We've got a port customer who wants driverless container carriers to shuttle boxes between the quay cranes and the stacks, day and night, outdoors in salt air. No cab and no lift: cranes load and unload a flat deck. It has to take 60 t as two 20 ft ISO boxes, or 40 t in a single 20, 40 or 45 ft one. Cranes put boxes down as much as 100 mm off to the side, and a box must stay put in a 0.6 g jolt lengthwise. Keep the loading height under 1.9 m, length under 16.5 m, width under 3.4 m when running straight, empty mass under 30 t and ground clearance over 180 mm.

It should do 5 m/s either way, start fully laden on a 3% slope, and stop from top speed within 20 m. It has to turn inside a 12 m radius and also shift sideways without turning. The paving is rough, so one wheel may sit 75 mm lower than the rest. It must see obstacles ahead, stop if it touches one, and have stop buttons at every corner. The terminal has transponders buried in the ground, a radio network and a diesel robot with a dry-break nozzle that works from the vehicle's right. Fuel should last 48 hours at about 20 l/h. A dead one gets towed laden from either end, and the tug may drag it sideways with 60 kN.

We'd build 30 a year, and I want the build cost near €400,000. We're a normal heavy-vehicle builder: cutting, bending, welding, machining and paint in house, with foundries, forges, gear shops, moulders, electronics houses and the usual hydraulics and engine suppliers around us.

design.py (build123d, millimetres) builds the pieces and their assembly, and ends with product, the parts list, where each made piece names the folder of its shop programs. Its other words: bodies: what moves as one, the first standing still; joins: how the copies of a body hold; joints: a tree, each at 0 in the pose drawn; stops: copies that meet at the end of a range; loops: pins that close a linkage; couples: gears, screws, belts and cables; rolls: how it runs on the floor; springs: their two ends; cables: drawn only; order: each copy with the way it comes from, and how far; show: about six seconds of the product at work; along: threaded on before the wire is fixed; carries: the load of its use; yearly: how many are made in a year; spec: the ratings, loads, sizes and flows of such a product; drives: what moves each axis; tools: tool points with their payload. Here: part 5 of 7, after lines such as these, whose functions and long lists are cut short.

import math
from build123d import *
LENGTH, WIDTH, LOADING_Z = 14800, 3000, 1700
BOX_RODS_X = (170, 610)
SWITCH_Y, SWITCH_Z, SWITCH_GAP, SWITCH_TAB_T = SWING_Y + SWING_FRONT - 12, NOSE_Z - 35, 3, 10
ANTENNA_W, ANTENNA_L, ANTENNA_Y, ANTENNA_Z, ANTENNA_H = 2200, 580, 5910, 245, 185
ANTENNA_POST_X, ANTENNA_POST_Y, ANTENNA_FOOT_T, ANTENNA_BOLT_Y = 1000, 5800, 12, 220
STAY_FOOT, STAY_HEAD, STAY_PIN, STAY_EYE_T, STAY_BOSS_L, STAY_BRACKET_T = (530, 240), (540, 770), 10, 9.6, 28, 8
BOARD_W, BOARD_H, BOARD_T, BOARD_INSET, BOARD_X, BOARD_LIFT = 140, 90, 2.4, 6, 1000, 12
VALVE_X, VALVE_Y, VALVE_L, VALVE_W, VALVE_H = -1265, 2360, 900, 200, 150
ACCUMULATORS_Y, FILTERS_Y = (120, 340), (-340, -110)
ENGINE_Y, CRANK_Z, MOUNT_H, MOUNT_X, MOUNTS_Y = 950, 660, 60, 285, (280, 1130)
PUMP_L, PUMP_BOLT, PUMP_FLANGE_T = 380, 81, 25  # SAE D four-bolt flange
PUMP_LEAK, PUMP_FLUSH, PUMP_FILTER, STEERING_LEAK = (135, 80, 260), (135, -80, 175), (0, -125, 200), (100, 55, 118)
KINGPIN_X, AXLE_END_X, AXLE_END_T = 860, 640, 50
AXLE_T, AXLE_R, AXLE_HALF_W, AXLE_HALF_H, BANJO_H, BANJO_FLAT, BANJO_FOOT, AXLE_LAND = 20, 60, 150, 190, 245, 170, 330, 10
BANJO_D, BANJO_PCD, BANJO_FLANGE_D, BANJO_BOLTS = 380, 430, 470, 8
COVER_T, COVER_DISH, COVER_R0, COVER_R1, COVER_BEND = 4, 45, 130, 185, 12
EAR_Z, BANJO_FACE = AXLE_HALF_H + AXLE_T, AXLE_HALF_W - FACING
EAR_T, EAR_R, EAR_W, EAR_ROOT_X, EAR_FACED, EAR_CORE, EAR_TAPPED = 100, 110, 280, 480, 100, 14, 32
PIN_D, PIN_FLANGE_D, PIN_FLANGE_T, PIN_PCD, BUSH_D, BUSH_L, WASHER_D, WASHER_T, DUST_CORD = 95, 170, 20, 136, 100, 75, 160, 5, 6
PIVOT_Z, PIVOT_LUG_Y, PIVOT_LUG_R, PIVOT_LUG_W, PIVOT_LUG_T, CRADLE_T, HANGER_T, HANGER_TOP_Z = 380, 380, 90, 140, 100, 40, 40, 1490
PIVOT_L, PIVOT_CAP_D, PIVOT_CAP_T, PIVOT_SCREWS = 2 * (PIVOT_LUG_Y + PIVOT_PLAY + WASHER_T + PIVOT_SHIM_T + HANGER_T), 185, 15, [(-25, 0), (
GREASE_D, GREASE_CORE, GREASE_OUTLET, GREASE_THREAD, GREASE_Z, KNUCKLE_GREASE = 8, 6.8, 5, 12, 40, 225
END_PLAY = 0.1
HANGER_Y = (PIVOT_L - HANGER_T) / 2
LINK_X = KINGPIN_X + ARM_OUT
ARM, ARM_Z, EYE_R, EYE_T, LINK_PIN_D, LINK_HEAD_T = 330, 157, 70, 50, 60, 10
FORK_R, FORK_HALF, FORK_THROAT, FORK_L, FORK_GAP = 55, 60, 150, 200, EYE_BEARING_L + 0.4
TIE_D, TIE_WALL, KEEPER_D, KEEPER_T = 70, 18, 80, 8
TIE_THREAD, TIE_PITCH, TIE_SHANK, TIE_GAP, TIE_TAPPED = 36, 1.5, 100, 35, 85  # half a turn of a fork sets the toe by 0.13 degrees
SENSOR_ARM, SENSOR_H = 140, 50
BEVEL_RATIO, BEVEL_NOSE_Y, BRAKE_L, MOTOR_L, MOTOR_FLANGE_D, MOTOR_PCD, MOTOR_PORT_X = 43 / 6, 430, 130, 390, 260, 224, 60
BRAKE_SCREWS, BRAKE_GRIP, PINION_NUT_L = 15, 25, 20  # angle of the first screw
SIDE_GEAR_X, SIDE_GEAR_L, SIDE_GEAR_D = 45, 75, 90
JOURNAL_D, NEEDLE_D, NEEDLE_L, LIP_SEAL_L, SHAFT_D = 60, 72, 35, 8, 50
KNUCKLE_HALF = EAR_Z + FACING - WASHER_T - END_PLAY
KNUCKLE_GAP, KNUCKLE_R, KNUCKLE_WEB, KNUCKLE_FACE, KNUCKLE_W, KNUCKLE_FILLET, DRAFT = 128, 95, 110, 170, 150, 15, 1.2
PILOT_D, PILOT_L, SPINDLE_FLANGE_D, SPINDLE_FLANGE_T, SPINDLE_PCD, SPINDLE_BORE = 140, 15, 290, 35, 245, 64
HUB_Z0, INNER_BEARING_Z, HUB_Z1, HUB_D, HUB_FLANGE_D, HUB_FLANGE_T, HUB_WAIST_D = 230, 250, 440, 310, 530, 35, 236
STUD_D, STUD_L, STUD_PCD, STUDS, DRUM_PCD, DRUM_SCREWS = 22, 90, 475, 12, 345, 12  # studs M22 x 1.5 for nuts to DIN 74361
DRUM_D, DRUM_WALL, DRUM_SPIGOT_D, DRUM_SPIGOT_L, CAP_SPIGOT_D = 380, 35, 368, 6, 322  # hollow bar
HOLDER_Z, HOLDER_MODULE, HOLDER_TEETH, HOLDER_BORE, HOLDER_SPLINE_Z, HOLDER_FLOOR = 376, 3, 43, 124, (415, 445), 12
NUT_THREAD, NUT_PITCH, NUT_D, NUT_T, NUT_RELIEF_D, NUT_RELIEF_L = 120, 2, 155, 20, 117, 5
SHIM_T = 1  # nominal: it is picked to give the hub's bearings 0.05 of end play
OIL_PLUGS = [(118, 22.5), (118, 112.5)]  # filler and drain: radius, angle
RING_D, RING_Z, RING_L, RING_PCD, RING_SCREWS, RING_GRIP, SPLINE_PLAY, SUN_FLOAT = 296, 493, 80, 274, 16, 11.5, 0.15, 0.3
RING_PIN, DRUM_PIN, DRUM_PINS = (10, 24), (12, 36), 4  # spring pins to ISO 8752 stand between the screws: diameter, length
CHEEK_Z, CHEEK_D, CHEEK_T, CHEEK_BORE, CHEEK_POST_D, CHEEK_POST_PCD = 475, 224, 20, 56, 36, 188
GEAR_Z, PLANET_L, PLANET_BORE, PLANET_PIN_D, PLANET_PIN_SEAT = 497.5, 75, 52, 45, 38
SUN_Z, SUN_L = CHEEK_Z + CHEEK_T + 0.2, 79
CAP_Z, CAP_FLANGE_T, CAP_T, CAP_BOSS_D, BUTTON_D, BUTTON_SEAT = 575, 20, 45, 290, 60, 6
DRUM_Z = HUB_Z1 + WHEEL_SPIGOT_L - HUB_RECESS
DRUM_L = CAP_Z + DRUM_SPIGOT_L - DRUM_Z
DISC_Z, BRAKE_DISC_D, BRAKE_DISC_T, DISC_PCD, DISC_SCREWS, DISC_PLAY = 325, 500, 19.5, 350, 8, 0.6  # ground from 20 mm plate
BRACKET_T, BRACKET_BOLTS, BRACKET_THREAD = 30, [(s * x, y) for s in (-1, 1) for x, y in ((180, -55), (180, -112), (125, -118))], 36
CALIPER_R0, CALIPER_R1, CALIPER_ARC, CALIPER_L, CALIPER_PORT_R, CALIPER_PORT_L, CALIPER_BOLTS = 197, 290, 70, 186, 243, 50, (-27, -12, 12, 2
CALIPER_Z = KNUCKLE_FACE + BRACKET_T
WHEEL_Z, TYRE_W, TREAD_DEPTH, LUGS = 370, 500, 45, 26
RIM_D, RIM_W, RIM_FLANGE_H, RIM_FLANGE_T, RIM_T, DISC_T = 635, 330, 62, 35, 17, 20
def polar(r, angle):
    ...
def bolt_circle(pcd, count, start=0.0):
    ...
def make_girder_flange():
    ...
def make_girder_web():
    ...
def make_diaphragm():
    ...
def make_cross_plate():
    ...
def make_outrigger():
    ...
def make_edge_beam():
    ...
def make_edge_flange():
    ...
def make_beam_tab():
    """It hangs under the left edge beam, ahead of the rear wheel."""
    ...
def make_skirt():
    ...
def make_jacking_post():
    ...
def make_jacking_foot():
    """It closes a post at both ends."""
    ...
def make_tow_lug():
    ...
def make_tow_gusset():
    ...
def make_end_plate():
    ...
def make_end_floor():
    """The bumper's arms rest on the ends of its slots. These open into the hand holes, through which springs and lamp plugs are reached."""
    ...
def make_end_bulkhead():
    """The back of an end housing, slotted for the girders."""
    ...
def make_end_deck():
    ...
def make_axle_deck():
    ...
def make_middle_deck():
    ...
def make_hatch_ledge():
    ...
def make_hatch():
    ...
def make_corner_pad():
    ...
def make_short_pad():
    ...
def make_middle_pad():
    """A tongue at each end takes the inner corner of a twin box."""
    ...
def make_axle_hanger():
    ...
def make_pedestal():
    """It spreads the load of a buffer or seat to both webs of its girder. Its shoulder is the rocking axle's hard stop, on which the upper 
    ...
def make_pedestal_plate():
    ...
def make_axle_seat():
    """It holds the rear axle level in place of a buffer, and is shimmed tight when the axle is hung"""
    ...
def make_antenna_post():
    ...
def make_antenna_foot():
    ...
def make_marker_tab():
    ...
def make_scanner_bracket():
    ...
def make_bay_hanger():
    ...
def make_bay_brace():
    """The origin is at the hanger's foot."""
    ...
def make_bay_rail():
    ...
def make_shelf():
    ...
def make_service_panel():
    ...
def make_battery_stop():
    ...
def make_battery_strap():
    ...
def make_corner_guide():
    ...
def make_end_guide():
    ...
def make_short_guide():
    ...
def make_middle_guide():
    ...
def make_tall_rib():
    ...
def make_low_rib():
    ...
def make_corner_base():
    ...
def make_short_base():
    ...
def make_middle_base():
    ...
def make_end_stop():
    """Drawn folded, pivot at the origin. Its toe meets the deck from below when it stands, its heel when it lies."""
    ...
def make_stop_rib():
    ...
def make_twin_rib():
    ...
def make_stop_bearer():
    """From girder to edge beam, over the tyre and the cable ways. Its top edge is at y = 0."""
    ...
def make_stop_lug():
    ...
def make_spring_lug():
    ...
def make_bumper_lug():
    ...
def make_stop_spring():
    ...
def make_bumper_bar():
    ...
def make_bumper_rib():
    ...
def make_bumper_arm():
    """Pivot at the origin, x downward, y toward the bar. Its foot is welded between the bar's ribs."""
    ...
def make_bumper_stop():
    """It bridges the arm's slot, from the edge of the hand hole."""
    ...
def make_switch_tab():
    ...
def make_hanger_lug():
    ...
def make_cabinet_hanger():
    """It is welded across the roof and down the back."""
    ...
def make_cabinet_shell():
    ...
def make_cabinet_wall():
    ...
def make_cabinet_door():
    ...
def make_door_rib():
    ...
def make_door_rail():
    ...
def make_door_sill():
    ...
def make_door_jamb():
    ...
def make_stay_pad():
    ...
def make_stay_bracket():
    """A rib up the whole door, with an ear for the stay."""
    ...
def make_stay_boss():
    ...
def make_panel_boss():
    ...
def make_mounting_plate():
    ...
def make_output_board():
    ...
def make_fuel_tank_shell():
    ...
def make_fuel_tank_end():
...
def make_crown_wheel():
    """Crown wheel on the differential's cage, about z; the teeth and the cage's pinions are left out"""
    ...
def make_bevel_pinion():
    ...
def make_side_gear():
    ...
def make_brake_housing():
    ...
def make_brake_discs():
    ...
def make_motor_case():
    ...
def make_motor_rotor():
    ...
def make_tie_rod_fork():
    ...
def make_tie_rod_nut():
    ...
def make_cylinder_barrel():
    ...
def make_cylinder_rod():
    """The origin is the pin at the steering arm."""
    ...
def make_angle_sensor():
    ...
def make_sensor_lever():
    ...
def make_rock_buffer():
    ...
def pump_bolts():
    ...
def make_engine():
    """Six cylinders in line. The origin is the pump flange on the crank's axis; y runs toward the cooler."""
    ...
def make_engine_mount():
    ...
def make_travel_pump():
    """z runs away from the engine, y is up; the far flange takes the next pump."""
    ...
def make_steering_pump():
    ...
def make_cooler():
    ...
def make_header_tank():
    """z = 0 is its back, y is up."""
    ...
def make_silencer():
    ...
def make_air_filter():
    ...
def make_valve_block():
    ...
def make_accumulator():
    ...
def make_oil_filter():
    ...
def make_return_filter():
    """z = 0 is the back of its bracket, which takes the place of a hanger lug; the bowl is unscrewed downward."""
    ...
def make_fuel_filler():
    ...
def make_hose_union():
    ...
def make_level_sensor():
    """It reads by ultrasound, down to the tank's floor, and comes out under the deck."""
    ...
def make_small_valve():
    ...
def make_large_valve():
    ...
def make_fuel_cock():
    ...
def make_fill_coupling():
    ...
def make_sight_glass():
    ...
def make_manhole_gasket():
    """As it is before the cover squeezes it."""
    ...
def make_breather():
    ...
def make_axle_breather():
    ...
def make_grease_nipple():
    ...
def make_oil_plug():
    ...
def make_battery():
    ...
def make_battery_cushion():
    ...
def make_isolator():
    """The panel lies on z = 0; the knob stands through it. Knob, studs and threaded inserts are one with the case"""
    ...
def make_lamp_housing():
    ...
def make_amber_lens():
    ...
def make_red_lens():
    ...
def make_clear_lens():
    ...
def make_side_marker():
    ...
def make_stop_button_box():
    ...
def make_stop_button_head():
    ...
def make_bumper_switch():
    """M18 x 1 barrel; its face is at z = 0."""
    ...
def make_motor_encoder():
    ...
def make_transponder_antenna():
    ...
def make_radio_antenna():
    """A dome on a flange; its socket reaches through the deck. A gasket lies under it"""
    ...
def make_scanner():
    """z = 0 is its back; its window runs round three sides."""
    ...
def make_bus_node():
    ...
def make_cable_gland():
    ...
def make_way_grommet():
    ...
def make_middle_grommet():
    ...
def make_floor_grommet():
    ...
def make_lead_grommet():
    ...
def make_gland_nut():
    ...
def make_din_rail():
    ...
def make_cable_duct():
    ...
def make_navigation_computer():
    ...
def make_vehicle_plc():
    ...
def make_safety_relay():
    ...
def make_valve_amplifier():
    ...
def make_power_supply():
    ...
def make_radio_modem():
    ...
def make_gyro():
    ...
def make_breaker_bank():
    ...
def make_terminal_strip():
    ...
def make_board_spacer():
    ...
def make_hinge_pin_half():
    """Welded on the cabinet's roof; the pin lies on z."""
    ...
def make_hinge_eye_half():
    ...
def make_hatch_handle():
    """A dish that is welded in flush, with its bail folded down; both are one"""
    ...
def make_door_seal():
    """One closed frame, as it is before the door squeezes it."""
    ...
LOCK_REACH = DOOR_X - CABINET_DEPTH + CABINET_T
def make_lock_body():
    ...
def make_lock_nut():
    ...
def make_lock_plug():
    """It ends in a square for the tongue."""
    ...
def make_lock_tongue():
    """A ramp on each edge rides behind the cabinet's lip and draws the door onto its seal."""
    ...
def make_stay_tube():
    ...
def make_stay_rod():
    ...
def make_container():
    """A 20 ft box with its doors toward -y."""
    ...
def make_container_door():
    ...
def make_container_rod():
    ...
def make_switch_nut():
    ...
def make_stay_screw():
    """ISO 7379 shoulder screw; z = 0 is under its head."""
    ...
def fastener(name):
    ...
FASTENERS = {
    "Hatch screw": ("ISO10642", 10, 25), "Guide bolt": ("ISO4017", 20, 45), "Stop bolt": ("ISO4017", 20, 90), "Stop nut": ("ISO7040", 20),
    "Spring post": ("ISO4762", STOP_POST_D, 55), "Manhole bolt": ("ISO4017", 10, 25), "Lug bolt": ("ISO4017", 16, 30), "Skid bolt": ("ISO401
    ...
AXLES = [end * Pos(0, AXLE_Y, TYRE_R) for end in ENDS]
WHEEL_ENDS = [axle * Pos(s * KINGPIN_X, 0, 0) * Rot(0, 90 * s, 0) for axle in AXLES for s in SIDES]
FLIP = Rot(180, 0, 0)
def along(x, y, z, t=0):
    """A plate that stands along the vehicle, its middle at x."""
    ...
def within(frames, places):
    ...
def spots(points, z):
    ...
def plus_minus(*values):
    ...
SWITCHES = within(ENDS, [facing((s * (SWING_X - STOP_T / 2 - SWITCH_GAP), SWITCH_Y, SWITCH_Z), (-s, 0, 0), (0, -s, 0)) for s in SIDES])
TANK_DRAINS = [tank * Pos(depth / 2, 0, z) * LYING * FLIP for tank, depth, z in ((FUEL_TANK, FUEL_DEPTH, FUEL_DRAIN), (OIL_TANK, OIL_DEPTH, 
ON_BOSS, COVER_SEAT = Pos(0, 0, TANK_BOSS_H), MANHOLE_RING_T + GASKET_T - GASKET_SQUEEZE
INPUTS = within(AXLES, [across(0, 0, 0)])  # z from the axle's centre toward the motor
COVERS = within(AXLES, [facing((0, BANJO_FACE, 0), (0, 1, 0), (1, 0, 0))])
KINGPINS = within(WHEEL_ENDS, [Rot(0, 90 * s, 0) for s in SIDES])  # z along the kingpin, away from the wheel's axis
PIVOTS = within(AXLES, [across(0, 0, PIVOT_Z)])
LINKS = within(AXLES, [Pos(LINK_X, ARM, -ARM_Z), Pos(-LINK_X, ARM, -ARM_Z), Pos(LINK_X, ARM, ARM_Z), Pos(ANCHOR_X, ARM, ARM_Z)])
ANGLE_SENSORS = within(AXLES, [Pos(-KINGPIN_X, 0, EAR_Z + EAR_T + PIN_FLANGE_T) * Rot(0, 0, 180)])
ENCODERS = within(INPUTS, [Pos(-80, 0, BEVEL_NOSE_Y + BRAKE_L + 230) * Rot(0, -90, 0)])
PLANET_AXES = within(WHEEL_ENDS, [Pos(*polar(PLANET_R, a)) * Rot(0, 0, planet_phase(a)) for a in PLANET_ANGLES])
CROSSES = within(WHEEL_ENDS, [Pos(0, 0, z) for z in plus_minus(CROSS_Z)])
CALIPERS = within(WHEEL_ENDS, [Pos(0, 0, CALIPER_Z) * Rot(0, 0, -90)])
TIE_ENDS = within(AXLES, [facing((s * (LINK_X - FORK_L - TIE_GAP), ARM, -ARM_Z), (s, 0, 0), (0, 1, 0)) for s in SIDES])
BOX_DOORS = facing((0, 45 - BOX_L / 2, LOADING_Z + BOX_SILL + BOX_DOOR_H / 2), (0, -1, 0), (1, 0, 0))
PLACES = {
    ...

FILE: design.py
    "Dust ring": within(KINGPINS, [Pos(0, 0, KNUCKLE_HALF + (WASHER_T + END_PLAY) / 2)]),
    "Pivot pin": within(PIVOTS, [Pos(0, 0, HANGER_Y + HANGER_T / 2)]),
    "Pivot cap": within(PIVOTS, [Pos(0, 0, HANGER_Y + HANGER_T / 2)]),
    "Pivot bolt": within(PIVOTS, spots(PIVOT_SCREWS + bolt_circle(PIN_PCD, 4, 45), HANGER_Y + HANGER_T / 2 + PIVOT_CAP_T)),
    "Axle cover": COVERS,
    "Cover bolt": within(COVERS, spots(bolt_circle(BANJO_PCD, BANJO_BOLTS, 22.5), COVER_T)),
    "Bevel housing": INPUTS,
    "Bevel pinion": INPUTS,
    "Crown wheel": within(AXLES, [Rot(0, 90, 0)]),
    "Side gear": within(WHEEL_ENDS, [Pos(0, 0, SIDE_GEAR_X - KINGPIN_X)]),
    "Bevel bolt": within(INPUTS, spots(bolt_circle(BANJO_PCD, BANJO_BOLTS, 22.5), BANJO_FACE + 25)),
    "Brake housing": within(INPUTS, [Pos(0, 0, BEVEL_NOSE_Y)]),
    "Brake screw": within(INPUTS, spots(bolt_circle(MOTOR_PCD, 4, BRAKE_SCREWS), BEVEL_NOSE_Y + BRAKE_GRIP)),
    "Brake discs": within(INPUTS, [Pos(0, 0, BEVEL_NOSE_Y)]),
    "Motor case": within(INPUTS, [Pos(0, 0, BEVEL_NOSE_Y + BRAKE_L)]),
    "Motor rotor": within(INPUTS, [Pos(0, 0, BEVEL_NOSE_Y + BRAKE_L)]),
    "Motor screw": within(INPUTS, spots(bolt_circle(MOTOR_PCD, 4, 45), BEVEL_NOSE_Y + BRAKE_L + 25)),
    "Motor encoder": ENCODERS,
    "Switch nut": within(ENCODERS, [Pos(0, 0, 45)]) + within(SWITCHES, [Pos(0, 0, 2 * SWITCH_TAB_T)]),
    "Needle bearing": within(WHEEL_ENDS, [Pos(0, 0, z) for z in (AXLE_END_X - KINGPIN_X - LIP_SEAL_L - 2 - NEEDLE_L, KNUCKLE_FACE - PILOT_L + LIP_SEAL_L + 2)]),
    "Shaft seal": within(WHEEL_ENDS, [Pos(0, 0, z) for z in (AXLE_END_X - KINGPIN_X - LIP_SEAL_L, KNUCKLE_FACE - PILOT_L)]),
    "Inner shaft": within(WHEEL_ENDS, [FLIP]),
    "Joint cross": CROSSES,
    "Joint coupler": WHEEL_ENDS,
    "Outer shaft": WHEEL_ENDS,
    # steering
    "Knuckle": WHEEL_ENDS,
    "Kingpin": within(KINGPINS, [Pos(0, 0, EAR_Z + EAR_T)]),
    "Kingpin bolt": within(KINGPINS, spots(bolt_circle(PIN_PCD, 4, 45), EAR_Z + EAR_T + PIN_FLANGE_T)),
    "Eye bearing": LINKS,
    "Tie rod": within(AXLES, [along(FORK_L + TIE_GAP - LINK_X, ARM, -ARM_Z)]),
    "Tie rod nut": TIE_ENDS,
    "Tie rod fork": within(AXLES, [Pos(LINK_X, ARM, -ARM_Z) * FLIP, Pos(-LINK_X, ARM, -ARM_Z) * Rot(0, 180, 0)]),
    "Cylinder barrel": LINKS[3::4],
    "Cylinder rod": LINKS[2::4],
    "Link pin": within(LINKS, [Pos(0, 0, FORK_HALF)]),
    "Keeper": within(LINKS, [FLIP * Pos(0, 0, FORK_HALF)]),
    "Keeper bolt": within(LINKS, [FLIP * Pos(0, 0, FORK_HALF + KEEPER_T)]),
    "Angle sensor": ANGLE_SENSORS,
    "Sensor lever": ANGLE_SENSORS,
    "Sensor stud": within(AXLES, [Pos(-KINGPIN_X - SENSOR_ARM, 0, KNUCKLE_HALF + 190)]),
    "Stud nut": within(AXLES, [Pos(-KINGPIN_X - SENSOR_ARM, 0, KNUCKLE_HALF)]),
    # wheel ends
    "Spindle": within(WHEEL_ENDS, [Pos(0, 0, KNUCKLE_FACE)]),
    "Spindle screw": within(WHEEL_ENDS, spots(bolt_circle(SPINDLE_PCD, 8, 22.5), KNUCKLE_FACE + SPINDLE_FLANGE_T)),
    "Caliper bracket": within(WHEEL_ENDS, [Pos(0, 0, KNUCKLE_FACE)]),
    "Brake caliper": CALIPERS,
    "Caliper screw": within(WHEEL_ENDS, spots(BRACKET_BOLTS, CALIPER_Z) + [Pos(*polar(CALIPER_PORT_R, angle - 90), KNUCKLE_FACE) * FLIP for angle in CALIPER_BOLTS]),
    "Wheel brake disc": within(WHEEL_ENDS, [Pos(0, 0, DISC_Z - BRAKE_DISC_T)]),
    "Disc screw": within(WHEEL_ENDS, [place * FLIP for place in spots(bolt_circle(DISC_PCD, DISC_SCREWS), DISC_Z - BRAKE_DISC_T)]),
    "Hub": within(WHEEL_ENDS, [Pos(0, 0, HUB_BACK)]),
    "Hub seal": within(WHEEL_ENDS, [Pos(0, 0, HUB_Z0)]),
    "Bearing cone": within(WHEEL_ENDS, [Pos(0, 0, INNER_BEARING_Z), Pos(0, 0, HUB_Z1) * FLIP]),
    "Bearing cup": within(WHEEL_ENDS, [Pos(0, 0, INNER_BEARING_Z), Pos(0, 0, HUB_Z1) * FLIP]),
    "Ring holder": within(WHEEL_ENDS, [Pos(0, 0, HUB_Z1)]),
    "Spindle nut": within(WHEEL_ENDS, [Pos(0, 0, HUB_Z1 + HOLDER_FLOOR)]),
    "Hub shim": within(WHEEL_ENDS, [Pos(0, 0, HOLDER_Z - SHIM_T)]),
    "Ring pin": within(WHEEL_ENDS, spots(RING_PINS, RING_Z - RING_GRIP)),
    "Ring gear": within(WHEEL_ENDS, [Pos(0, 0, RING_Z)]),
    "Ring screw": within(WHEEL_ENDS, [place * FLIP for place in spots(RING_BOLTS, RING_Z - RING_GRIP)]),
    "Sun gear": within(WHEEL_ENDS, [Pos(0, 0, SUN_Z)]),
    "Planet gear": within(PLANET_AXES, [Pos(0, 0, GEAR_Z)]),
    "Planet bearing": within(PLANET_AXES, [Pos(0, 0, GEAR_Z)]),
    "Planet washer": within(PLANET_AXES, [Pos(0, 0, z) for z in (GEAR_Z + PLANET_L + 0.2, CHEEK_Z + CHEEK_T)]),
    "Planet pin": within(PLANET_AXES, [Pos(0, 0, CAP_Z)]),
    "Hub drum": within(WHEEL_ENDS, [Pos(0, 0, DRUM_Z)]),
    "Planet carrier": within(WHEEL_ENDS, [Pos(0, 0, CAP_Z)]),
    "Carrier cheek": within(WHEEL_ENDS, [Pos(0, 0, CHEEK_Z)]),
    "Cheek post": within(WHEEL_ENDS, spots(CHEEK_POSTS, CHEEK_Z + CHEEK_T)),
    "Cheek screw": within(WHEEL_ENDS, spots(CHEEK_POSTS, CAP_Z + CAP_T)),
    "Sun button": within(WHEEL_ENDS, [Pos(0, 0, CAP_Z + BUTTON_SEAT) * FLIP]),
    "Oil plug": within(WHEEL_ENDS, [Pos(*polar(*plug), CAP_Z + CAP_T) for plug in OIL_PLUGS]) + within(AXLES, [FLIP * Pos(0, 0, BANJO_H + AXLE_T)]) + within(TANK_DRAINS, [ON_BOSS]),
    "Drum pin": within(WHEEL_ENDS, [place for z in (DRUM_Z, DRUM_Z + DRUM_L) for place in spots(DRUM_PIN_PLACES, z - DRUM_PIN[1] / 2)]),
    "Carrier screw": within(WHEEL_ENDS, spots(bolt_circle(DRUM_PCD, DRUM_SCREWS), CAP_Z + DRUM_SPIGOT_L + CAP_FLANGE_T)),
    "Wheel stud": within(WHEEL_ENDS, spots(bolt_circle(STUD_PCD, STUDS, 15), HUB_BACK + STUD_L + 2)),
    "Rim": within(WHEEL_ENDS, [Pos(0, 0, WHEEL_Z)]),
    "Rim flange": within(WHEEL_ENDS, [Pos(0, 0, WHEEL_Z)]),
    "Tyre": within(WHEEL_ENDS, [Pos(0, 0, WHEEL_Z)]),
    "Wheel nut": within(WHEEL_ENDS, spots(bolt_circle(STUD_PCD, STUDS, 15), HUB_Z1 + DISC_T)),
    # the load
    "Container": [Pos(0, 0, LOADING_Z)],
    "Container door": [BOX_DOORS, BOX_DOORS * Rot(0, 0, 180)],
    "Container rod": [BOX_DOORS * Pos(x, 0, 0) for x in plus_minus(*BOX_RODS_X)],
}


def copies(name, piece):
    return [place * piece for place in PLACES[name]]


if __name__ == "__main__":
    assembly = Compound(children=[
        *copies("Girder flange", make_girder_flange()),  # Girder flange
        *copies("Girder web", make_girder_web()),  # Girder web
        *copies("Diaphragm", make_diaphragm()),  # Diaphragm
        *copies("Cross plate", make_cross_plate()),  # Cross plate
        *copies("Axle hanger", make_axle_hanger()),  # Axle hanger
        *copies("Outrigger", make_outrigger()),  # Outrigger
        *copies("Edge beam", make_edge_beam()),  # Edge beam
        *copies("Edge flange", make_edge_flange()),  # Edge flange
        *copies("Beam tab", make_beam_tab()),  # Beam tab
        *copies("Skirt", make_skirt()),  # Skirt
        *copies("Jacking post", make_jacking_post()),  # Jacking post
        *copies("Jacking foot", make_jacking_foot()),  # Jacking foot
        *copies("Tow lug", make_tow_lug()),  # Tow lug
        *copies("Tow gusset", make_tow_gusset()),  # Tow gusset
        *copies("End plate", make_end_plate()),  # End plate
        *copies("End floor", make_end_floor()),  # End floor
        *copies("End bulkhead", make_end_bulkhead()),  # End bulkhead
        *copies("Middle deck", make_middle_deck()),  # Middle deck
        *copies("Axle deck", make_axle_deck()),  # Axle deck
        *copies("End deck", make_end_deck()),  # End deck
        *copies("Hatch ledge", make_hatch_ledge()),  # Hatch ledge
        *copies("Hatch", make_hatch()),  # Hatch
        *copies("Hatch handle", make_hatch_handle()),  # Hatch handle
        *copies("Hatch screw", fastener("Hatch screw")),  # Hatch screw
        *copies("Corner pad", make_corner_pad()),  # Corner pad
        *copies("Short pad", make_short_pad()),  # Short pad
        *copies("Middle pad", make_middle_pad()),  # Middle pad
        *copies("Pedestal", make_pedestal()),  # Pedestal
        *copies("Pedestal plate", make_pedestal_plate()),  # Pedestal plate
        *copies("Rock buffer", make_rock_buffer()),  # Rock buffer
        *copies("Axle seat", make_axle_seat()),  # Axle seat
        *copies("Antenna post", make_antenna_post()),  # Antenna post
        *copies("Antenna foot", make_antenna_foot()),  # Antenna foot
        *copies("Marker tab", make_marker_tab()),  # Marker tab
        *copies("Scanner bracket", make_scanner_bracket()),  # Scanner bracket
        *copies("Bay hanger", make_bay_hanger()),  # Bay hanger
        *copies("Bay brace", make_bay_brace()),  # Bay brace
        *copies("Bay rail", make_bay_rail()),  # Bay rail
        *copies("Shelf", make_shelf()),  # Shelf
        *copies("Service panel", make_service_panel()),  # Service panel
        *copies("Isolator", make_isolator()),  # Isolator
        *copies("Isolator screw", fastener("Isolator screw")),  # Isolator screw
        *copies("Battery", make_battery()),  # Battery
        *copies("Battery stop", make_battery_stop()),  # Battery stop
        *copies("Battery strap", make_battery_strap()),  # Battery strap
        *copies("Battery cushion", make_battery_cushion()),  # Battery cushion
        *copies("Strap bolt", fastener("Strap bolt")),  # Strap bolt
        *copies("Valve block", make_valve_block()),  # Valve block
        *copies("Valve bolt", fastener("Valve bolt")),  # Valve bolt
        *copies("Accumulator", make_accumulator()),  # Accumulator
        *copies("Oil filter", make_oil_filter()),  # Oil filter
        *copies("Corner guide", make_corner_guide()),  # Corner guide
        *copies("Middle guide", make_middle_guide()),  # Middle guide
        *copies("Short guide", make_short_guide()),  # Short guide
        *copies("End guide", make_end_guide()),  # End guide
        *copies("Corner base", make_corner_base()),  # Corner base
        *copies("Middle base", make_middle_base()),  # Middle base
        *copies("Short base", make_short_base()),  # Short base
        *copies("Tall rib", make_tall_rib()),  # Tall rib
        *copies("Low rib", make_low_rib()),  # Low rib
        *copies("Guide bolt", fastener("Guide bolt")),  # Guide bolt
        *copies("End stop", make_end_stop()),  # End stop
        *copies("Stop rib", make_stop_rib()),  # Stop rib
        *copies("Twin rib", make_twin_rib()),  # Twin rib
        *copies("Stop bearer", make_stop_bearer()),  # Stop bearer
        *copies("Stop lug", make_stop_lug()),  # Stop lug
        *copies("Stop bolt", fastener("Stop bolt")),  # Stop bolt
        *copies("Stop nut", fastener("Stop nut")),  # Stop nut
        *copies("Spring lug", make_spring_lug()),  # Spring lug
        *copies("Bumper lug", make_bumper_lug()),  # Bumper lug
        *copies("Spring post", fastener("Spring post")),  # Spring post
        *copies("Post nut", fastener("Post nut")),  # Post nut
        *copies("Stop spring", make_stop_spring()),  # Stop spring
        *copies("Bumper bar", make_bumper_bar()),  # Bumper bar
        *copies("Bumper rib", make_bumper_rib()),  # Bumper rib
        *copies("Bumper arm", make_bumper_arm()),  # Bumper arm
        *copies("Bumper stop", make_bumper_stop()),  # Bumper stop
        *copies("Bumper bolt", fastener("Bumper bolt")),  # Bumper bolt
        *copies("Switch tab", make_switch_tab()),  # Switch tab
        *copies("Bumper switch", make_bumper_switch()),  # Bumper switch
        *copies("Scanner", make_scanner()),  # Scanner
        *copies("Scanner screw", fastener("Scanner screw")),  # Scanner screw
        *copies("Lamp housing", make_lamp_housing()),  # Lamp housing
        *copies("Amber lens", make_amber_lens()),  # Amber lens
        *copies("Red lens", make_red_lens()),  # Red lens
        *copies("Clear lens", make_clear_lens()),  # Clear lens
        *copies("Stop button box", make_stop_button_box()),  # Stop button box
        *copies("Stop button head", make_stop_button_head()),  # Stop button head
        *copies("Lamp screw", fastener("Lamp screw")),  # Lamp screw
        *copies("Side marker", make_side_marker()),  # Side marker
        *copies("Marker screw", fastener("Marker screw")),  # Marker screw
        *copies("Transponder antenna", make_transponder_antenna()),  # Transponder antenna
        *copies("Antenna bolt", fastener("Antenna bolt")),  # Antenna bolt
        *copies("Radio antenna", make_radio_antenna()),  # Radio antenna
        *copies("Radio screw", fastener("Radio screw")),  # Radio screw
        *copies("Way grommet", make_way_grommet()),  # Way grommet
        *copies("Middle grommet", make_middle_grommet()),  # Middle grommet
        *copies("Floor grommet", make_floor_grommet()),  # Floor grommet
        *copies("Lead grommet", make_lead_grommet()),  # Lead grommet
        *copies("Bus node", make_bus_node()),  # Bus node
        *copies("Node screw", fastener("Node screw")),  # Node screw
        *copies("Cabinet hanger", make_cabinet_hanger()),  # Cabinet hanger
        *copies("Hanger lug", make_hanger_lug()),  # Hanger lug
        *copies("Lug bolt", fastener("Lug bolt")),  # Lug bolt
        *copies("Cabinet shell", make_cabinet_shell()),  # Cabinet shell
        *copies("Cabinet wall", make_cabinet_wall()),  # Cabinet wall
        *copies("Cabinet door", make_cabinet_door()),  # Cabinet door
        *copies("Door rail", make_door_rail()),  # Door rail
        *copies("Door rib", make_door_rib()),  # Door rib
        *copies("Door sill", make_door_sill()),  # Door sill
        *copies("Door jamb", make_door_jamb()),  # Door jamb
        *copies("Door seal", make_door_seal()),  # Door seal
        *copies("Stay pad", make_stay_pad()),  # Stay pad
        *copies("Hinge pin half", make_hinge_pin_half()),  # Hinge pin half
        *copies("Hinge eye half", make_hinge_eye_half()),  # Hinge eye half
        *copies("Lock body", make_lock_body()),  # Lock body
        *copies("Lock plug", make_lock_plug()),  # Lock plug
        *copies("Lock nut", make_lock_nut()),  # Lock nut
        *copies("Lock tongue", make_lock_tongue()),  # Lock tongue
        *copies("Tongue screw", fastener("Tongue screw")),  # Tongue screw
        *copies("Stay bracket", make_stay_bracket()),  # Stay bracket
        *copies("Stay tube", make_stay_tube()),  # Stay tube
        *copies("Stay rod", make_stay_rod()),  # Stay rod
        *copies("Stay boss", make_stay_boss()),  # Stay boss
        *copies("Boss screw", fastener("Boss screw")),  # Boss screw
        *copies("Stay screw", make_stay_screw()),  # Stay screw
        *copies("Cable gland", make_cable_gland()),  # Cable gland
        *copies("Gland nut", make_gland_nut()),  # Gland nut
        *copies("Panel boss", make_panel_boss()),  # Panel boss
        *copies("Mounting plate", make_mounting_plate()),  # Mounting plate
        *copies("Panel screw", fastener("Panel screw")),  # Panel screw
        *copies("DIN rail", make_din_rail()),  # DIN rail
        *copies("Cable duct", make_cable_duct()),  # Cable duct
        *copies("Rail screw", fastener("Rail screw")),  # Rail screw
        *copies("Power supply", make_power_supply()),  # Power supply
        *copies("Breaker bank", make_breaker_bank()),  # Breaker bank
        *copies("Safety relay", make_safety_relay()),  # Safety relay
        *copies("Valve amplifier", make_valve_amplifier()),  # Valve amplifier
        *copies("Navigation computer", make_navigation_computer()),  # Navigation computer
        *copies("Gyro", make_gyro()),  # Gyro
        *copies("Radio modem", make_radio_modem()),  # Radio modem
        *copies("Vehicle PLC", make_vehicle_plc()),  # Vehicle PLC
        *copies("Terminal strip", make_terminal_strip()),  # Terminal strip
        *copies("Board spacer", make_board_spacer()),  # Board spacer
        *copies("Output board", make_output_board()),  # Output board
        *copies("Board screw", fastener("Board screw")),  # Board screw
        *copies("Fuel tank shell", make_fuel_tank_shell()),  # Fuel tank shell
        *copies("Fuel baffle", make_fuel_baffle()),  # Fuel baffle
        *copies("Fuel tank end", make_fuel_tank_end()),  # Fuel tank end
        *copies("Fuel tank back", make_fuel_tank_back()),  # Fuel tank back
        *copies("Fuel filler", make_fuel_filler()),  # Fuel filler
        *copies("Oil tank shell", make_oil_tank_shell()),  # Oil tank shell
        *copies("Oil tank end", make_oil_tank_end()),  # Oil tank end
        *copies("Oil baffle", make_oil_baffle()),  # Oil baffle
        *copies("Oil tank back", make_oil_tank_back()),  # Oil tank back
        *copies("Small valve", make_small_valve()),  # Small valve
        *copies("Large valve", make_large_valve()),  # Large valve
        *copies("Tank boss", make_tank_boss()),  # Tank boss
        *copies("Level sensor", make_level_sensor()),  # Level sensor
        *copies("Breather", make_breather()),  # Breather
        *copies("Fuel cock", make_fuel_cock()),  # Fuel cock
        *copies("Hose union", make_hose_union()),  # Hose union
        *copies("Fill coupling", make_fill_coupling()),  # Fill coupling
        *copies("Sight glass", make_sight_glass()),  # Sight glass
        *copies("Manhole ring", make_manhole_ring()),  # Manhole ring
        *copies("Manhole gasket", make_manhole_gasket()),  # Manhole gasket
        *copies("Manhole cover", make_manhole_cover()),  # Manhole cover
        *copies("Manhole bolt", fastener("Manhole bolt")),  # Manhole bolt
        *copies("Skid plate", make_skid_plate()),  # Skid plate
        *copies("Skid rail", make_skid_rail()),  # Skid rail
        *copies("Skid post", make_skid_post()),  # Skid post
        *copies("Skid head", make_skid_head()),  # Skid head
        *copies("Skid bolt", fastener("Skid bolt")),  # Skid bolt
        *copies("Engine mount", make_engine_mount()),  # Engine mount
        *copies("Engine", make_engine()),  # Engine
        *copies("Mount bolt", fastener("Mount bolt")),  # Mount bolt
        *copies("Travel pump", make_travel_pump()),  # Travel pump
        *copies("Steering pump", make_steering_pump()),  # Steering pump
        *copies("Pump bolt", fastener("Pump bolt")),  # Pump bolt
        *copies("Cooler", make_cooler()),  # Cooler
        *copies("Header tank", make_header_tank()),  # Header tank
        *copies("Return filter", make_return_filter()),  # Return filter
        *copies("Silencer", make_silencer()),  # Silencer
        *copies("Air filter", make_air_filter()),  # Air filter
        *copies("Foot bolt", fastener("Foot bolt")),  # Foot bolt
        *copies("Axle web", make_axle_web()),  # Axle web
        *copies("Axle end", make_axle_end()),  # Axle end
        *copies("Axle bulkhead", make_axle_bulkhead()),  # Axle bulkhead
        *copies("Axle chord", make_axle_chord()),  # Axle chord
        *copies("Axle ear", make_axle_ear()),  # Axle ear
        *copies("Level plug", fastener("Level plug")),  # Level plug
        *copies("Cradle web", make_cradle_web()),  # Cradle web
        *copies("Pivot lug", make_pivot_lug()),  # Pivot lug
        *copies("Cylinder lug", make_cylinder_lug()),  # Cylinder lug
        *copies("Pin bush", make_pin_bush()),  # Pin bush
        *copies("Pivot bush", make_pivot_bush()),  # Pivot bush
        *copies("Grease nipple", make_grease_nipple()),  # Grease nipple
        *copies("Axle breather", make_axle_breather()),  # Axle breather
        *copies("Thrust washer", make_thrust_washer()),  # Thrust washer
        *copies("Pivot shim", make_pivot_shim()),  # Pivot shim
        *copies("Dust ring", make_dust_ring()),  # Dust ring
        *copies("Pivot pin", make_pivot_pin()),  # Pivot pin
        *copies("Pivot cap", make_pivot_cap()),  # Pivot cap
        *copies("Pivot bolt", fastener("Pivot bolt")),  # Pivot bolt
        *copies("Axle cover", make_axle_cover()),  # Axle cover
        *copies("Cover bolt", fastener("Cover bolt")),  # Cover bolt
        *copies("Bevel housing", make_bevel_housing()),  # Bevel housing
        *copies("Bevel pinion", make_bevel_pinion()),  # Bevel pinion
        *copies("Crown wheel", make_crown_wheel()),  # Crown wheel
        *copies("Side gear", make_side_gear()),  # Side gear
        *copies("Bevel bolt", fastener("Bevel bolt")),  # Bevel bolt
        *copies("Brake housing", make_brake_housing()),  # Brake housing
        *copies("Brake screw", fastener("Brake screw")),  # Brake screw
        *copies("Brake discs", make_brake_discs()),  # Brake discs
        *copies("Motor case", make_motor_case()),  # Motor case
        *copies("Motor rotor", make_motor_rotor()),  # Motor rotor
        *copies("Motor screw", fastener("Motor screw")),  # Motor screw
        *copies("Motor encoder", make_motor_encoder()),  # Motor encoder
        *copies("Switch nut", make_switch_nut()),  # Switch nut
        *copies("Needle bearing", make_needle_bearing()),  # Needle bearing
        *copies("Shaft seal", make_shaft_seal()),  # Shaft seal
        *copies("Inner shaft", make_inner_shaft()),  # Inner shaft
        *copies("Joint cross", make_joint_cross()),  # Joint cross
        *copies("Joint coupler", make_joint_coupler()),  # Joint coupler
        *copies("Outer shaft", make_outer_shaft()),  # Outer shaft
        *copies("Knuckle", make_knuckle()),  # Knuckle
        *copies("Kingpin", make_kingpin()),  # Kingpin
        *copies("Kingpin bolt", fastener("Kingpin bolt")),  # Kingpin bolt
        *copies("Eye bearing", make_eye_bearing()),  # Eye bearing
        *copies("Tie rod", make_tie_rod()),  # Tie rod
        *copies("Tie rod nut", make_tie_rod_nut()),  # Tie rod nut
        *copies("Tie rod fork", make_tie_rod_fork()),  # Tie rod fork
        *copies("Cylinder barrel", make_cylinder_barrel()),  # Cylinder barrel
        *copies("Cylinder rod", make_cylinder_rod()),  # Cylinder rod
        *copies("Link pin", make_link_pin()),  # Link pin
        *copies("Keeper", make_keeper()),  # Keeper
        *copies("Keeper bolt", fastener("Keeper bolt")),  # Keeper bolt
        *copies("Angle sensor", make_angle_sensor()),  # Angle sensor
        *copies("Sensor lever", make_sensor_lever()),  # Sensor lever
        *copies("Sensor stud", fastener("Sensor stud")),  # Sensor stud
        *copies("Stud nut", fastener("Stud nut")),  # Stud nut
        *copies("Spindle", make_spindle()),  # Spindle
        *copies("Spindle screw", fastener("Spindle screw")),  # Spindle screw
        *copies("Caliper bracket", make_caliper_bracket()),  # Caliper bracket
        *copies("Brake caliper", make_brake_caliper()),  # Brake caliper
        *copies("Caliper screw", fastener("Caliper screw")),  # Caliper screw
        *copies("Wheel brake disc", make_wheel_brake_disc()),  # Wheel brake disc
        *copies("Disc screw", fastener("Disc screw")),  # Disc screw
        *copies("Hub", make_hub()),  # Hub
        *copies("Hub seal", make_hub_seal()),  # Hub seal
        *copies("Bearing cone", make_bearing_cone()),  # Bearing cone
        *copies("Bearing cup", make_bearing_cup()),  # Bearing cup
        *copies("Ring holder", make_ring_holder()),  # Ring holder
        *copies("Spindle nut", make_spindle_nut()),  # Spindle nut
        *copies("Hub shim", make_hub_shim()),  # Hub shim
        *copies("Ring pin", make_ring_pin()),  # Ring pin
        *copies("Ring gear", make_ring_gear()),  # Ring gear
        *copies("Ring screw", fastener("Ring screw")),  # Ring screw
        *copies("Sun gear", make_sun_gear()),  # Sun gear
        *copies("Planet gear", make_planet_gear()),  # Planet gear
        *copies("Planet bearing", make_planet_bearing()),  # Planet bearing
        *copies("Planet washer", make_planet_washer()),  # Planet washer
        *copies("Planet pin", make_planet_pin()),  # Planet pin
        *copies("Hub drum", make_hub_drum()),  # Hub drum
        *copies("Planet carrier", make_planet_carrier()),  # Planet carrier
        *copies("Carrier cheek", make_carrier_cheek()),  # Carrier cheek
        *copies("Cheek post", make_cheek_post()),  # Cheek post
        *copies("Cheek screw", fastener("Cheek screw")),  # Cheek screw
        *copies("Sun button", make_sun_button()),  # Sun button
        *copies("Oil plug", make_oil_plug()),  # Oil plug
        *copies("Drum pin", make_drum_pin()),  # Drum pin
        *copies("Carrier screw", fastener("Carrier screw")),  # Carrier screw
        *copies("Wheel stud", make_wheel_stud()),  # Wheel stud

        *copies("Rim", make_rim()),  # Rim
        *copies("Rim flange", make_rim_flange()),  # Rim flange
        *copies("Tyre", make_tyre()),  # Tyre
        *copies("Wheel nut", make_wheel_nut()),  # Wheel nut
        *copies("Container", make_container()),  # Container
        *copies("Container door", make_container_door()),  # Container door
        *copies("Container rod", make_container_rod()),  # Container rod
    ])


# ---------------------------------------------------------------- the product

S355, S235, BRONZE, ALLOY, GEAR_STEEL = "structural steel S355", "mild steel S235", "phosphor bronze", "alloy steel 42CrMo4", "case-hardening steel 16MnCr5"
BLUE, RED, YELLOW, PALE, GREY, DARK, SILVER = (f"{colour} paint" for colour in ("#4c9bd8", "#b0261c", "#d9a21e", "#bfc8c4", "#69737a", "#33383c", "#ccd1d5"))


def made(material, finish, *names, **more):
    return {name: {"folder": name.lower().replace(" ", "_"), "material": material, "finish": finish, **more} for name in names}


def bought(what, finish, parts, material="steel", **more):
    """A bought unit: its parts by name, each with its grams."""
    return {name: {"bought": what, "finish": finish, "material": material, "grams": grams, **more} for name, grams in parts.items()}


def thread(d, pitch, start, end, male=False):
    return {"male": male, "d": d, "pitch": pitch, "from": list(start), "to": list(end)}


def tapped(points, d, pitch, z0, z1):
    return [thread(d, pitch, (x, y, z0), (x, y, z1)) for x, y in points]


def spigot(d, pitch, length):
    return [thread(d, pitch, (0, 0, 0), (0, 0, -length), True)]


BEVEL, BRAKE = "bevel gearbox 43:6 with differential", "spring-applied multi-disc brake, 1400 N m static and 1100 N m dynamic, released at 25 bar"
MOTOR, SHAFT = "variable axial-piston motor 160 cm3, 400 bar, with flushing valve and normally open bypass valve 24 V 1.3 A", "half-shaft with double Cardan joint, 4,000 N m, splines 8 x 42 x 46"
WHEEL, LAMP = "wheel 25-13.00/2.5 with tyre 18.00 R 25", "lamp cluster 24 V 12 W LED, IP67"
BUTTON, BOX = "emergency stop button in a box, 2 NC, 24 V", "20 ft ISO container"
PIECES = {
    **made(S355, GREY, "Girder flange", "Girder web", "Diaphragm", "Cross plate", "Axle hanger", "Outrigger", "Edge flange", "Jacking post", "Jacking foot", "End floor", "End bulkhead", "Battery stop", "Hatch ledge", "Pedestal",
           "Pedestal plate", "Axle seat", "Antenna post", "Antenna foot", "Marker tab", "Tow lug", "Tow gusset", "Scanner bracket", "Switch tab", "Stop rib", "Twin rib", "Stop bearer", "Stop lug", "Spring lug", "Bumper lug",
           "Bay brace", "Cabinet hanger", "Hanger lug", "Shelf"),
    **made(S355, BLUE, "Edge beam", "Skirt"),
    **made(S355, RED, "End plate"),
    **made(S355, PALE, "Middle deck", "Axle deck", "End deck", "Hatch", "Corner pad", "Short pad", "Middle pad", "Beam tab", "Bay hanger", "Bay rail", "Corner guide", "Middle guide", "Short guide", "End guide",
           "Corner base", "Middle base", "Short base", "Tall rib", "Low rib", "End stop"),
    **made(S235, BLUE, "Service panel", "Cabinet door", "Door rail", "Door rib", "Stay bracket", "Fuel tank shell"),
    **made(S235, GREY, "Cabinet shell", "Cabinet wall", "Door sill", "Door jamb", "Stay pad", "Panel boss", "Fuel baffle", "Oil baffle", "Fuel tank end", "Fuel tank back", "Tank boss", "Manhole ring", "Manhole cover"),
    **made(S235, SILVER, "Oil tank shell", "Oil tank end", "Oil tank back"),
    **made(S235, YELLOW, "Bumper bar", "Bumper rib"),
    **made(S355, YELLOW, "Bumper arm", "Bumper stop"),
    **made(S235, "zinc steel", "Battery strap", "Pivot cap", "Keeper", "Stay boss"),
    **made(S355, "steel", "Wheel brake disc", "Carrier cheek", "Cheek post"),
    **made("stainless steel 304", "stainless steel", "Hub shim", "Pivot shim"),
    **made("galvanised steel DX51D", "zinc steel", "Mounting plate"),
    **made(S355, DARK, "Skid plate", "Skid rail", "Skid post", "Skid head", "Axle web", "Axle end", "Axle bulkhead", "Axle chord", "Axle ear", "Cradle web", "Pivot lug", "Cylinder lug", "Tie rod", "Caliper bracket"),
    **made("steel DC01", DARK, "Axle cover"),
    **made("cast steel", DARK, "Knuckle"),
    **made("ductile iron", SILVER, "Hub", threads=tapped(bolt_circle(STUD_PCD, STUDS, 15), STUD_D, 1.5, 0, HUB_FLANGE_T)),
    **made(S355, SILVER, "Hub drum", "Planet carrier"),
    **made(ALLOY, "steel", "Kingpin", "Pivot pin", "Link pin", "Spindle", "Ring holder", "Ring gear"),
    **made(GEAR_STEEL, "steel", "Sun gear", "Planet gear", "Planet pin"),
    **made(BRONZE, "bronze", "Thrust washer", "Planet washer", "Sun button"),
    **made("spring steel", "blackened steel", "Stop spring"),
    **made("FR4", "green plastic", "Output board"),
    **{name: {"bought": f"{standard} M{d}" + "".join(f"x{v}" for v in length), "finish": "zinc steel"} for name, (standard, d, *length) in FASTENERS.items()},
    **bought(WHEEL, "#2e2c2a rubber", {"Tyre": 375000}, "rubber NR"),
    **bought(WHEEL, SILVER, {"Rim": 160000, "Rim flange": 26000}),
    **bought("tapered roller bearing 32034 X, 170 x 260 x 57", "steel", {"Bearing cone": 7200, "Bearing cup": 3300}),
    **bought("cassette seal 200 x 260 x 18", "black rubber", {"Hub seal": 900}, "rubber NBR"),
    **bought("needle roller bearing NK 60/35", "steel", {"Needle bearing": 260}),
    **bought("radial shaft seal 60 x 72 x 8", "black rubber", {"Shaft seal": 20}, "rubber NBR"),
    **bought("set of three full-complement drawn cup needle bearings HN 4525, 45 x 52 x 75", "steel", {"Planet bearing": 255}),
    **bought("steel-backed bronze bush ISO 3547 with grease pockets, 95 x 100 x 75, 140 MPa", "bronze", {"Pin bush": 450}),
    **bought("steel-backed bronze bush ISO 3547 with grease pockets, 95 x 100 x 100, 140 MPa", "bronze", {"Pivot bush": 600}),
    "Dust ring": {"bought": f"ORING {WASHER_D}x{DUST_CORD}", "finish": "black rubber", "material": "rubber NBR"},
    **bought("sealed spherical plain bearing GEM 60 ES-2RS, 60 x 90 x 54", "blackened steel", {"Eye bearing": 1100}),
    **bought("slotted lock nut M120 x 2 with locking screw, 155 x 20", "blackened steel", {"Spindle nut": 1080}, threads=tapped([(0, 0)], NUT_THREAD, NUT_PITCH, 0, NUT_T)),
    **bought("wheel stud M22 x 1.5 x 90, class 10.9", "blackened steel", {"Wheel stud": 260}, threads=spigot(STUD_D, 1.5, STUD_L)),
    **bought("wheel nut DIN 74361 H M22 x 1.5 with thrust washer", "zinc steel", {"Wheel nut": 150}, threads=tapped([(0, 0)], STUD_D, 1.5, 0, 27)),
    **bought("hydraulic brake caliper for a 500 x 20 disc, 20 kN m at 160 bar", DARK, {"Brake caliper": 30000}, "ductile iron",
             threads=tapped([polar(CALIPER_PORT_R, angle) for angle in CALIPER_BOLTS], 20, 2.5, 0, BRACKET_THREAD)),
    **bought("spring pin ISO 8752 10 x 24", "blackened steel", {"Ring pin": 9}),
    **bought("spring pin ISO 8752 12 x 36", "blackened steel", {"Drum pin": 20}),
    **bought("grease nipple DIN 71412 M8", "zinc steel", {"Grease nipple": 5}, threads=spigot(GREASE_D, 1.25, GREASE_D)),
    **bought(SHAFT, "steel", {"Inner shaft": 13500, "Joint cross": 1100, "Joint coupler": 1800, "Outer shaft": 10000}),
    **bought(BEVEL, DARK, {"Bevel housing": 105000}, "cast iron", threads=tapped(bolt_circle(MOTOR_PCD, 4, BRAKE_SCREWS), 16, 2, BEVEL_NOSE_Y, BEVEL_NOSE_Y - 35)),
    **bought(BEVEL, "steel", {"Bevel pinion": 9000, "Crown wheel": 55000, "Side gear": 2800}),
    **bought(BRAKE, DARK, {"Brake housing": 34000}, threads=tapped(bolt_circle(MOTOR_PCD, 4, 45), 16, 2, BRAKE_L, BRAKE_L - 32)),
    **bought(BRAKE, "steel", {"Brake discs": 7000}),
    **bought(MOTOR, DARK, {"Motor case": 63000}, "cast iron", threads=[thread(18, 1, (-125, 0, 230), (-75, 0, 230))]),
    **bought(MOTOR, "steel", {"Motor rotor": 20000}),
    **bought("two-channel speed sensor M18, 24 V", "steel", {"Motor encoder": 110}, threads=[thread(18, 1, (0, 0, 0), (0, 0, 50), True)]),
    **bought("inductive safety switch M18, 24 V", "steel", {"Bumper switch": 110}, threads=[thread(18, 1, (0, 0, 0), (0, 0, 50), True)]),
    **bought("hydraulic cylinder 140/80 x 390, 250 bar", DARK, {"Cylinder barrel": 57000}),
    **bought("hydraulic cylinder 140/80 x 390, 250 bar", "chrome", {"Cylinder rod": 43000}),
    **bought("forged clevis for a 60 mm pin, shank M36 x 1.5", DARK, {"Tie rod fork": 12500}, threads=[thread(TIE_THREAD, TIE_PITCH, (-FORK_L, 0, 0), (-FORK_L - TIE_SHANK, 0, 0), True)]),
    **bought("lock nut ISO 8675 M36 x 1.5", "zinc steel", {"Tie rod nut": 230}, threads=tapped([(0, 0)], TIE_THREAD, TIE_PITCH, 0, 18)),
    **bought("two-channel absolute angle sensor with lever, 24 V", "aluminium", {"Angle sensor": 550}, "aluminium", threads=spigot(16, 2, 20)),
    **bought("two-channel absolute angle sensor with lever, 24 V", "steel", {"Sensor lever": 200}),
    **bought("rubber buffer 100 x 50, M16", "black rubber", {"Rock buffer": 650}, "rubber NR", threads=[thread(16, 2, (0, 0, 0), (0, 0, 14), True)]),
    **bought("turbocharged diesel engine, six cylinders, 260 kW, with insulating jackets on manifold, turbine and exhaust bellows, steel intake pipe, run solenoid, 24 V starter and 100 A alternator",
             "#596066 paint", {"Engine": 1000000}, "cast iron", threads=[thread(20, 2.5, (x, 0, z), (x, 35, z)) for x, z in pump_bolts()]),
    **bought("bonded engine mount 100 x 60, M16", "black rubber", {"Engine mount": 900}, "rubber NR", threads=[*spigot(16, 2, 14), *tapped([(0, 0)], 16, 2, MOUNT_H, MOUNT_H - 22)]),
    **bought("variable axial-piston pump 125 cm3, 400 bar, with charge pump, port for a charge filter and 24 V control", DARK, {"Travel pump": 82000}, "cast iron",
             threads=[*tapped(pump_bolts(), 20, 2.5, PUMP_L, PUMP_L - PUMP_FLANGE_T), thread(36, 2, PUMP_FILTER, (0, PUMP_FILTER[1] + 30, PUMP_FILTER[2]))]),
    **bought("pressure-controlled piston pump 71 cm3, 250 bar", DARK, {"Steering pump": 35000}, "cast iron"),
    **bought("water, oil and charge-air cooler with hydraulic fan; oil side 1.2 kW/K, with 1.5 bar bypass", DARK, {"Cooler": 110000}, "aluminium"),
    **bought("coolant header tank 10 l with 1 bar pressure cap and sight glass", "aluminium", {"Header tank": 3500}, "aluminium"),
    **bought("return filter 10 um, 400 l/min, with 1 bar bypass and bracket", "#a9b1b3 paint", {"Return filter": 12000}, "aluminium"),
    **bought("exhaust silencer 360 x 900", "steel", {"Silencer": 42000}),
    **bought("dry air filter with rain cap", "black plastic", {"Air filter": 11000}, "PP"),
    **bought("valve block with two steering, two wheel brake and two throttled parking brake valves, fan valve, unloading valve and hand pump, 24 V 2 A each at most", "#7f8a8c paint", {"Valve block": 190000},
             threads=tapped([(0, y) for y in ACCUMULATORS_Y], 36, 2, VALVE_H, VALVE_H - 30) + tapped([(0, y) for y in FILTERS_Y], 36, 2, 0, 30)),
    **bought("bladder accumulator 10 l, 330 bar", "#8d999e paint", {"Accumulator": 32000}, threads=spigot(36, 2, 24)),
    **bought("pressure filter 10 um", "#a9b1b3 paint", {"Oil filter": 6000}, threads=spigot(36, 2, 24)),
    **bought("weld-in dry-break coupling for robot refuelling", "steel", {"Fuel filler": 4500}, "stainless steel 304"),
    **bought("hose union M24 x 1.5 with seal", "zinc steel", {"Hose union": 250}, threads=spigot(24, 1.5, 16)),
    **bought("fuel cock M24 x 1.5 with seal and hose tail", "zinc steel", {"Fuel cock": 550}, threads=spigot(24, 1.5, 16)),
    **bought("weld-on ball valve DN 25 with beaded hose tail", "steel", {"Small valve": 650}),
    **bought("weld-on ball valve DN 50 with beaded hose tail", "steel", {"Large valve": 1300}),
    **bought("filling coupling M24 x 1.5 with seal and cap", "zinc steel", {"Fill coupling": 450}, threads=spigot(24, 1.5, 16)),
    **bought("oil sight glass M24 x 1.5 with seal", "brass", {"Sight glass": 90}, "brass", threads=spigot(24, 1.5, 16)),
    **bought("flat gasket 210 x 280 x 3", "black rubber", {"Manhole gasket": 100}, "rubber NBR"),
    **bought("weld-in folding handle in a dish, 150 x 100", PALE, {"Hatch handle": 1000}, S235),
    **bought("ultrasonic tank level sensor M24 x 1.5 with seal, range 1.3 m, 24 V", "steel", {"Level sensor": 250}, threads=spigot(24, 1.5, 16)),
    **bought("tank breather M24 x 1.5", "black plastic", {"Breather": 200}, "PA6", threads=spigot(24, 1.5, 16)),
    **bought("gearbox breather M24 x 1.5", "zinc steel", {"Axle breather": 130}, threads=spigot(24, 1.5, 16)),
    **bought("oil plug M24 x 1.5 with seal", "zinc steel", {"Oil plug": 120}, threads=spigot(24, 1.5, 16)),
    **bought("rubber strip 50 x 10", "black rubber", {"Battery cushion": 230}, "rubber EPDM"),
    **bought("push-in cable grommet 110", "black rubber", {"Way grommet": 50}, "rubber EPDM"),
    **bought("push-in cable grommet 200", "black rubber", {"Middle grommet": 95}, "rubber EPDM"),
    **bought("push-in cable grommet 20", "grey rubber", {"Lead grommet": 4}, "rubber EPDM"),
    **bought("push-in cable grommet 60", "black rubber", {"Floor grommet": 20}, "rubber EPDM"),
    **bought("lead-acid starter battery 12 V 225 Ah", "black plastic", {"Battery": 58000}, "PP"),
    **bought("two-pole battery isolator switch 24 V 250 A with 63 A fuse", "red plastic", {"Isolator": 500}, "PA6", threads=tapped([(-40, 0), (40, 0)], 6, 1, 0, -12)),
    **bought(LAMP, "#3a1512 plastic", {"Lamp housing": 800}, "ABS"),
    **bought(LAMP, "#e08a1c plastic", {"Amber lens": 80}, "PC"),
    **bought(LAMP, "#d8252e plastic", {"Red lens": 80}, "PC"),
    **bought(LAMP, "#d9d4d2 plastic", {"Clear lens": 80}, "PC"),
    **bought("side marker lamp 24 V 1 W LED, IP67", "#f0a04a plastic", {"Side marker": 150}, "PC"),
    **bought(BUTTON, "#e3a21a plastic", {"Stop button box": 300}, "PC"),
    **bought(BUTTON, "red plastic", {"Stop button head": 30}, "PC"),
    **bought("transponder antenna 24 V 25 W, potted", "#5c666a plastic", {"Transponder antenna": 95000}, "PVC",
             threads=tapped([(x, y) for x in plus_minus(ANTENNA_POST_X) for y in plus_minus(ANTENNA_BOLT_Y)], 12, 1.75, ANTENNA_H, ANTENNA_H - 25)),
    **bought("low-profile radio antenna with flange and N socket", "black plastic", {"Radio antenna": 500}, "ASA"),
    **bought("outdoor laser scanner, 180 degrees, 30 m, 24 V 20 W, IP67", "#a9b1b3 paint", {"Scanner": 6500}, "aluminium"),
    **bought("fieldbus node with safe inputs and sixteen fused lamp outputs, 24 V 8 A, IP67", "#a9b1b3 paint", {"Bus node": 3200}, "aluminium"),
    **bought("cable gland M25", "grey plastic", {"Cable gland": 30}, "PA6", threads=spigot(25, 1.5, 11)),
    **bought("lock nut M25 x 1.5", "grey plastic", {"Gland nut": 5}, "PA6", threads=tapped([(0, 0)], 25, 1.5, 0, 6)),
    **bought("top-hat rail EN 60715 35 x 7.5", "zinc steel", {"DIN rail": 680}),
    **bought("cable duct 60 x 80", "#b7bcc2 plastic", {"Cable duct": 1900}, "PVC"),
    **bought("DC converter 24 V to 24 V 960 W, rail clip", "aluminium", {"Power supply": 1200}, "aluminium"),
    **bought("circuit breakers 24 V, 18 ways, rail clip", "white plastic", {"Breaker bank": 2100}, "PA6"),
    **bought("two-channel safety relay 24 V, three instant and three delayed contacts of 8 A, rail clip", "yellow plastic", {"Safety relay": 600}, "PA6"),
    **bought("proportional valve amplifier 24 V 2.5 A, rail clip", "#35608f plastic", {"Valve amplifier": 300}, "PA6"),
    **bought("navigation computer 24 V 60 W, rail clip", "#3c4146 paint", {"Navigation computer": 4200}, "aluminium"),
    **bought("fibre-optic gyro 24 V 5 W, rail clip", "aluminium", {"Gyro": 900}, "aluminium"),
    **bought("radio modem 24 V 10 W, rail clip", "#3c4146 paint", {"Radio modem": 700}, "aluminium"),
    **bought("vehicle PLC 24 V 30 W with ten input and output modules, rail clip", "#c9ccc9 plastic", {"Vehicle PLC": 3100}, "PC"),
    **bought("terminal blocks, 35 groups, rail clip", "#c8892c plastic", {"Terminal strip": 1400}, "PA6"),
    **bought("hexagon spacer M4 x 12", "brass", {"Board spacer": 4}, "brass", threads=[*spigot(4, 0.7, 6), *tapped([(0, 0)], 4, 0.7, BOARD_LIFT, BOARD_LIFT - 9)]),
    **bought("weld-on hinge 20 x 100", GREY, {"Hinge pin half": 350, "Hinge eye half": 120}, S235),
    **bought("hollow door seal 12 x 9.5, joined to a frame", "black rubber", {"Door seal": 600}, "rubber EPDM"),
    **bought("quarter-turn lock with detent", "chrome", {"Lock body": 50}, "zinc", threads=spigot(22, 1.5, 18)),
    **bought("quarter-turn lock with detent", "chrome", {"Lock plug": 25}, "zinc", threads=tapped([(0, 0)], 6, 1, -LOCK_REACH - 3.9, 9 - LOCK_REACH)),
    **bought("lock nut M18 x 1", "steel", {"Switch nut": 7}, threads=tapped([(0, 0)], 18, 1, 0, 4)),
    **bought("lock nut M22 x 1.5", "zinc steel", {"Lock nut": 12}, threads=tapped([(0, 0)], 22, 1.5, 0, 6)),
    **bought("tongue for a quarter-turn lock, 8 mm square", "zinc steel", {"Lock tongue": 25}),
    **bought("shoulder screw ISO 7379 10 x 10, M8", "blackened steel", {"Stay screw": 22}, threads=[thread(8, 1.25, (0, 0, -STAY_PIN), (0, 0, -STAY_PIN - 13), True)]),
    **bought("locking gas spring 22/10, 1,000 N", DARK, {"Stay tube": 450, "Stay rod": 330}),
    **bought(BOX, "#c4794b paint", {"Container": 1950000, "Container door": 110000}, prop=True),
    **bought(BOX, "#8c9498 paint", {"Container rod": 8000}, prop=True),
}


def every(*names):
    return [f"{name}-{k + 1}" for name in names for k in range(len(PLACES[name]))]


def share(k, parts, *names):
    """The copies that fall to the k-th of so many equal parts of the vehicle."""
    return [copy for name in names for size in [len(PLACES[name]) // parts] for copy in every(name)[k * size:(k + 1) * size]]


def place_of(copy):
    name, _, number = copy.rpartition("-")
    return PLACES[name][int(number) - 1]


def point(place, x=0, y=0, z=0):
    return [round(v, 3) for v in (place * Pos(x, y, z)).position]


def heading(place, x=0, y=0, z=0):
    return [round(v, 5) for v in ((place * Pos(x, y, z)).position - place.position).normalized()]


def nearest(copy, others):
    return min(others, key=lambda other: (place_of(other).position - place_of(copy).position).length)


def joined(how, copies, others):
    """Each copy with the nearest of the others."""
    return [[copy, nearest(copy, others), how] for copy in copies]


def joined_all(how, copies, others):
    return [[copy, other, how] for copy in copies for other in others]


def paired(how, copies, others):
    """The copies, shared out in their order among the others."""
    return [[copy, others[k * len(others) // len(copies)], how] for k, copy in enumerate(copies)]


AXLE_NAMES, WHEEL_NAMES = ("front", "rear"), ("front right", "front left", "rear left", "rear right")
AXLE_BODIES = ("front axle", "frame")
INNER_WEBS, OUTER_WEBS = every("Girder web")[:2], every("Girder web")[2:]
AXLE_PIECES = ("Axle web", "Axle end", "Axle bulkhead", "Axle chord", "Axle ear", "Cradle web", "Pivot lug", "Pivot bush", "Dust ring", "Cylinder lug", "Level plug", "Axle cover", "Cover bolt", "Bevel housing", "Bevel bolt", "Brake housing", "Brake screw",
               "Motor case", "Motor screw", "Motor encoder", "Kingpin", "Kingpin bolt", "Angle sensor", "Axle breather")
KNUCKLE_PIECES = ("Knuckle", "Pin bush", "Spindle", "Spindle screw", "Caliper bracket", "Brake caliper", "Caliper screw", "Bearing cone", "Hub shim", "Ring holder", "Spindle nut", "Ring gear", "Ring screw", "Ring pin")
WHEEL_PIECES = ("Hub", "Hub seal", "Bearing cup", "Wheel brake disc", "Disc screw", "Hub drum", "Planet carrier", "Carrier cheek", "Cheek post", "Cheek screw", "Planet pin", "Planet washer", "Sun button",
                "Drum pin", "Carrier screw", "Wheel stud", "Rim", "Rim flange", "Tyre", "Wheel nut")
KING_WASHERS, PIVOT_WASHERS = every("Thrust washer")[:8], every("Thrust washer")[8:]
KING_NIPPLES, PIVOT_NIPPLES, LINK_NIPPLES = every("Grease nipple")[:8], every("Grease nipple")[8:12], every("Grease nipple")[12:]
HUB_PLUGS, AXLE_PLUGS, TANK_PLUGS = every("Oil plug")[:8], every("Oil plug")[8:10], every("Oil plug")[10:]
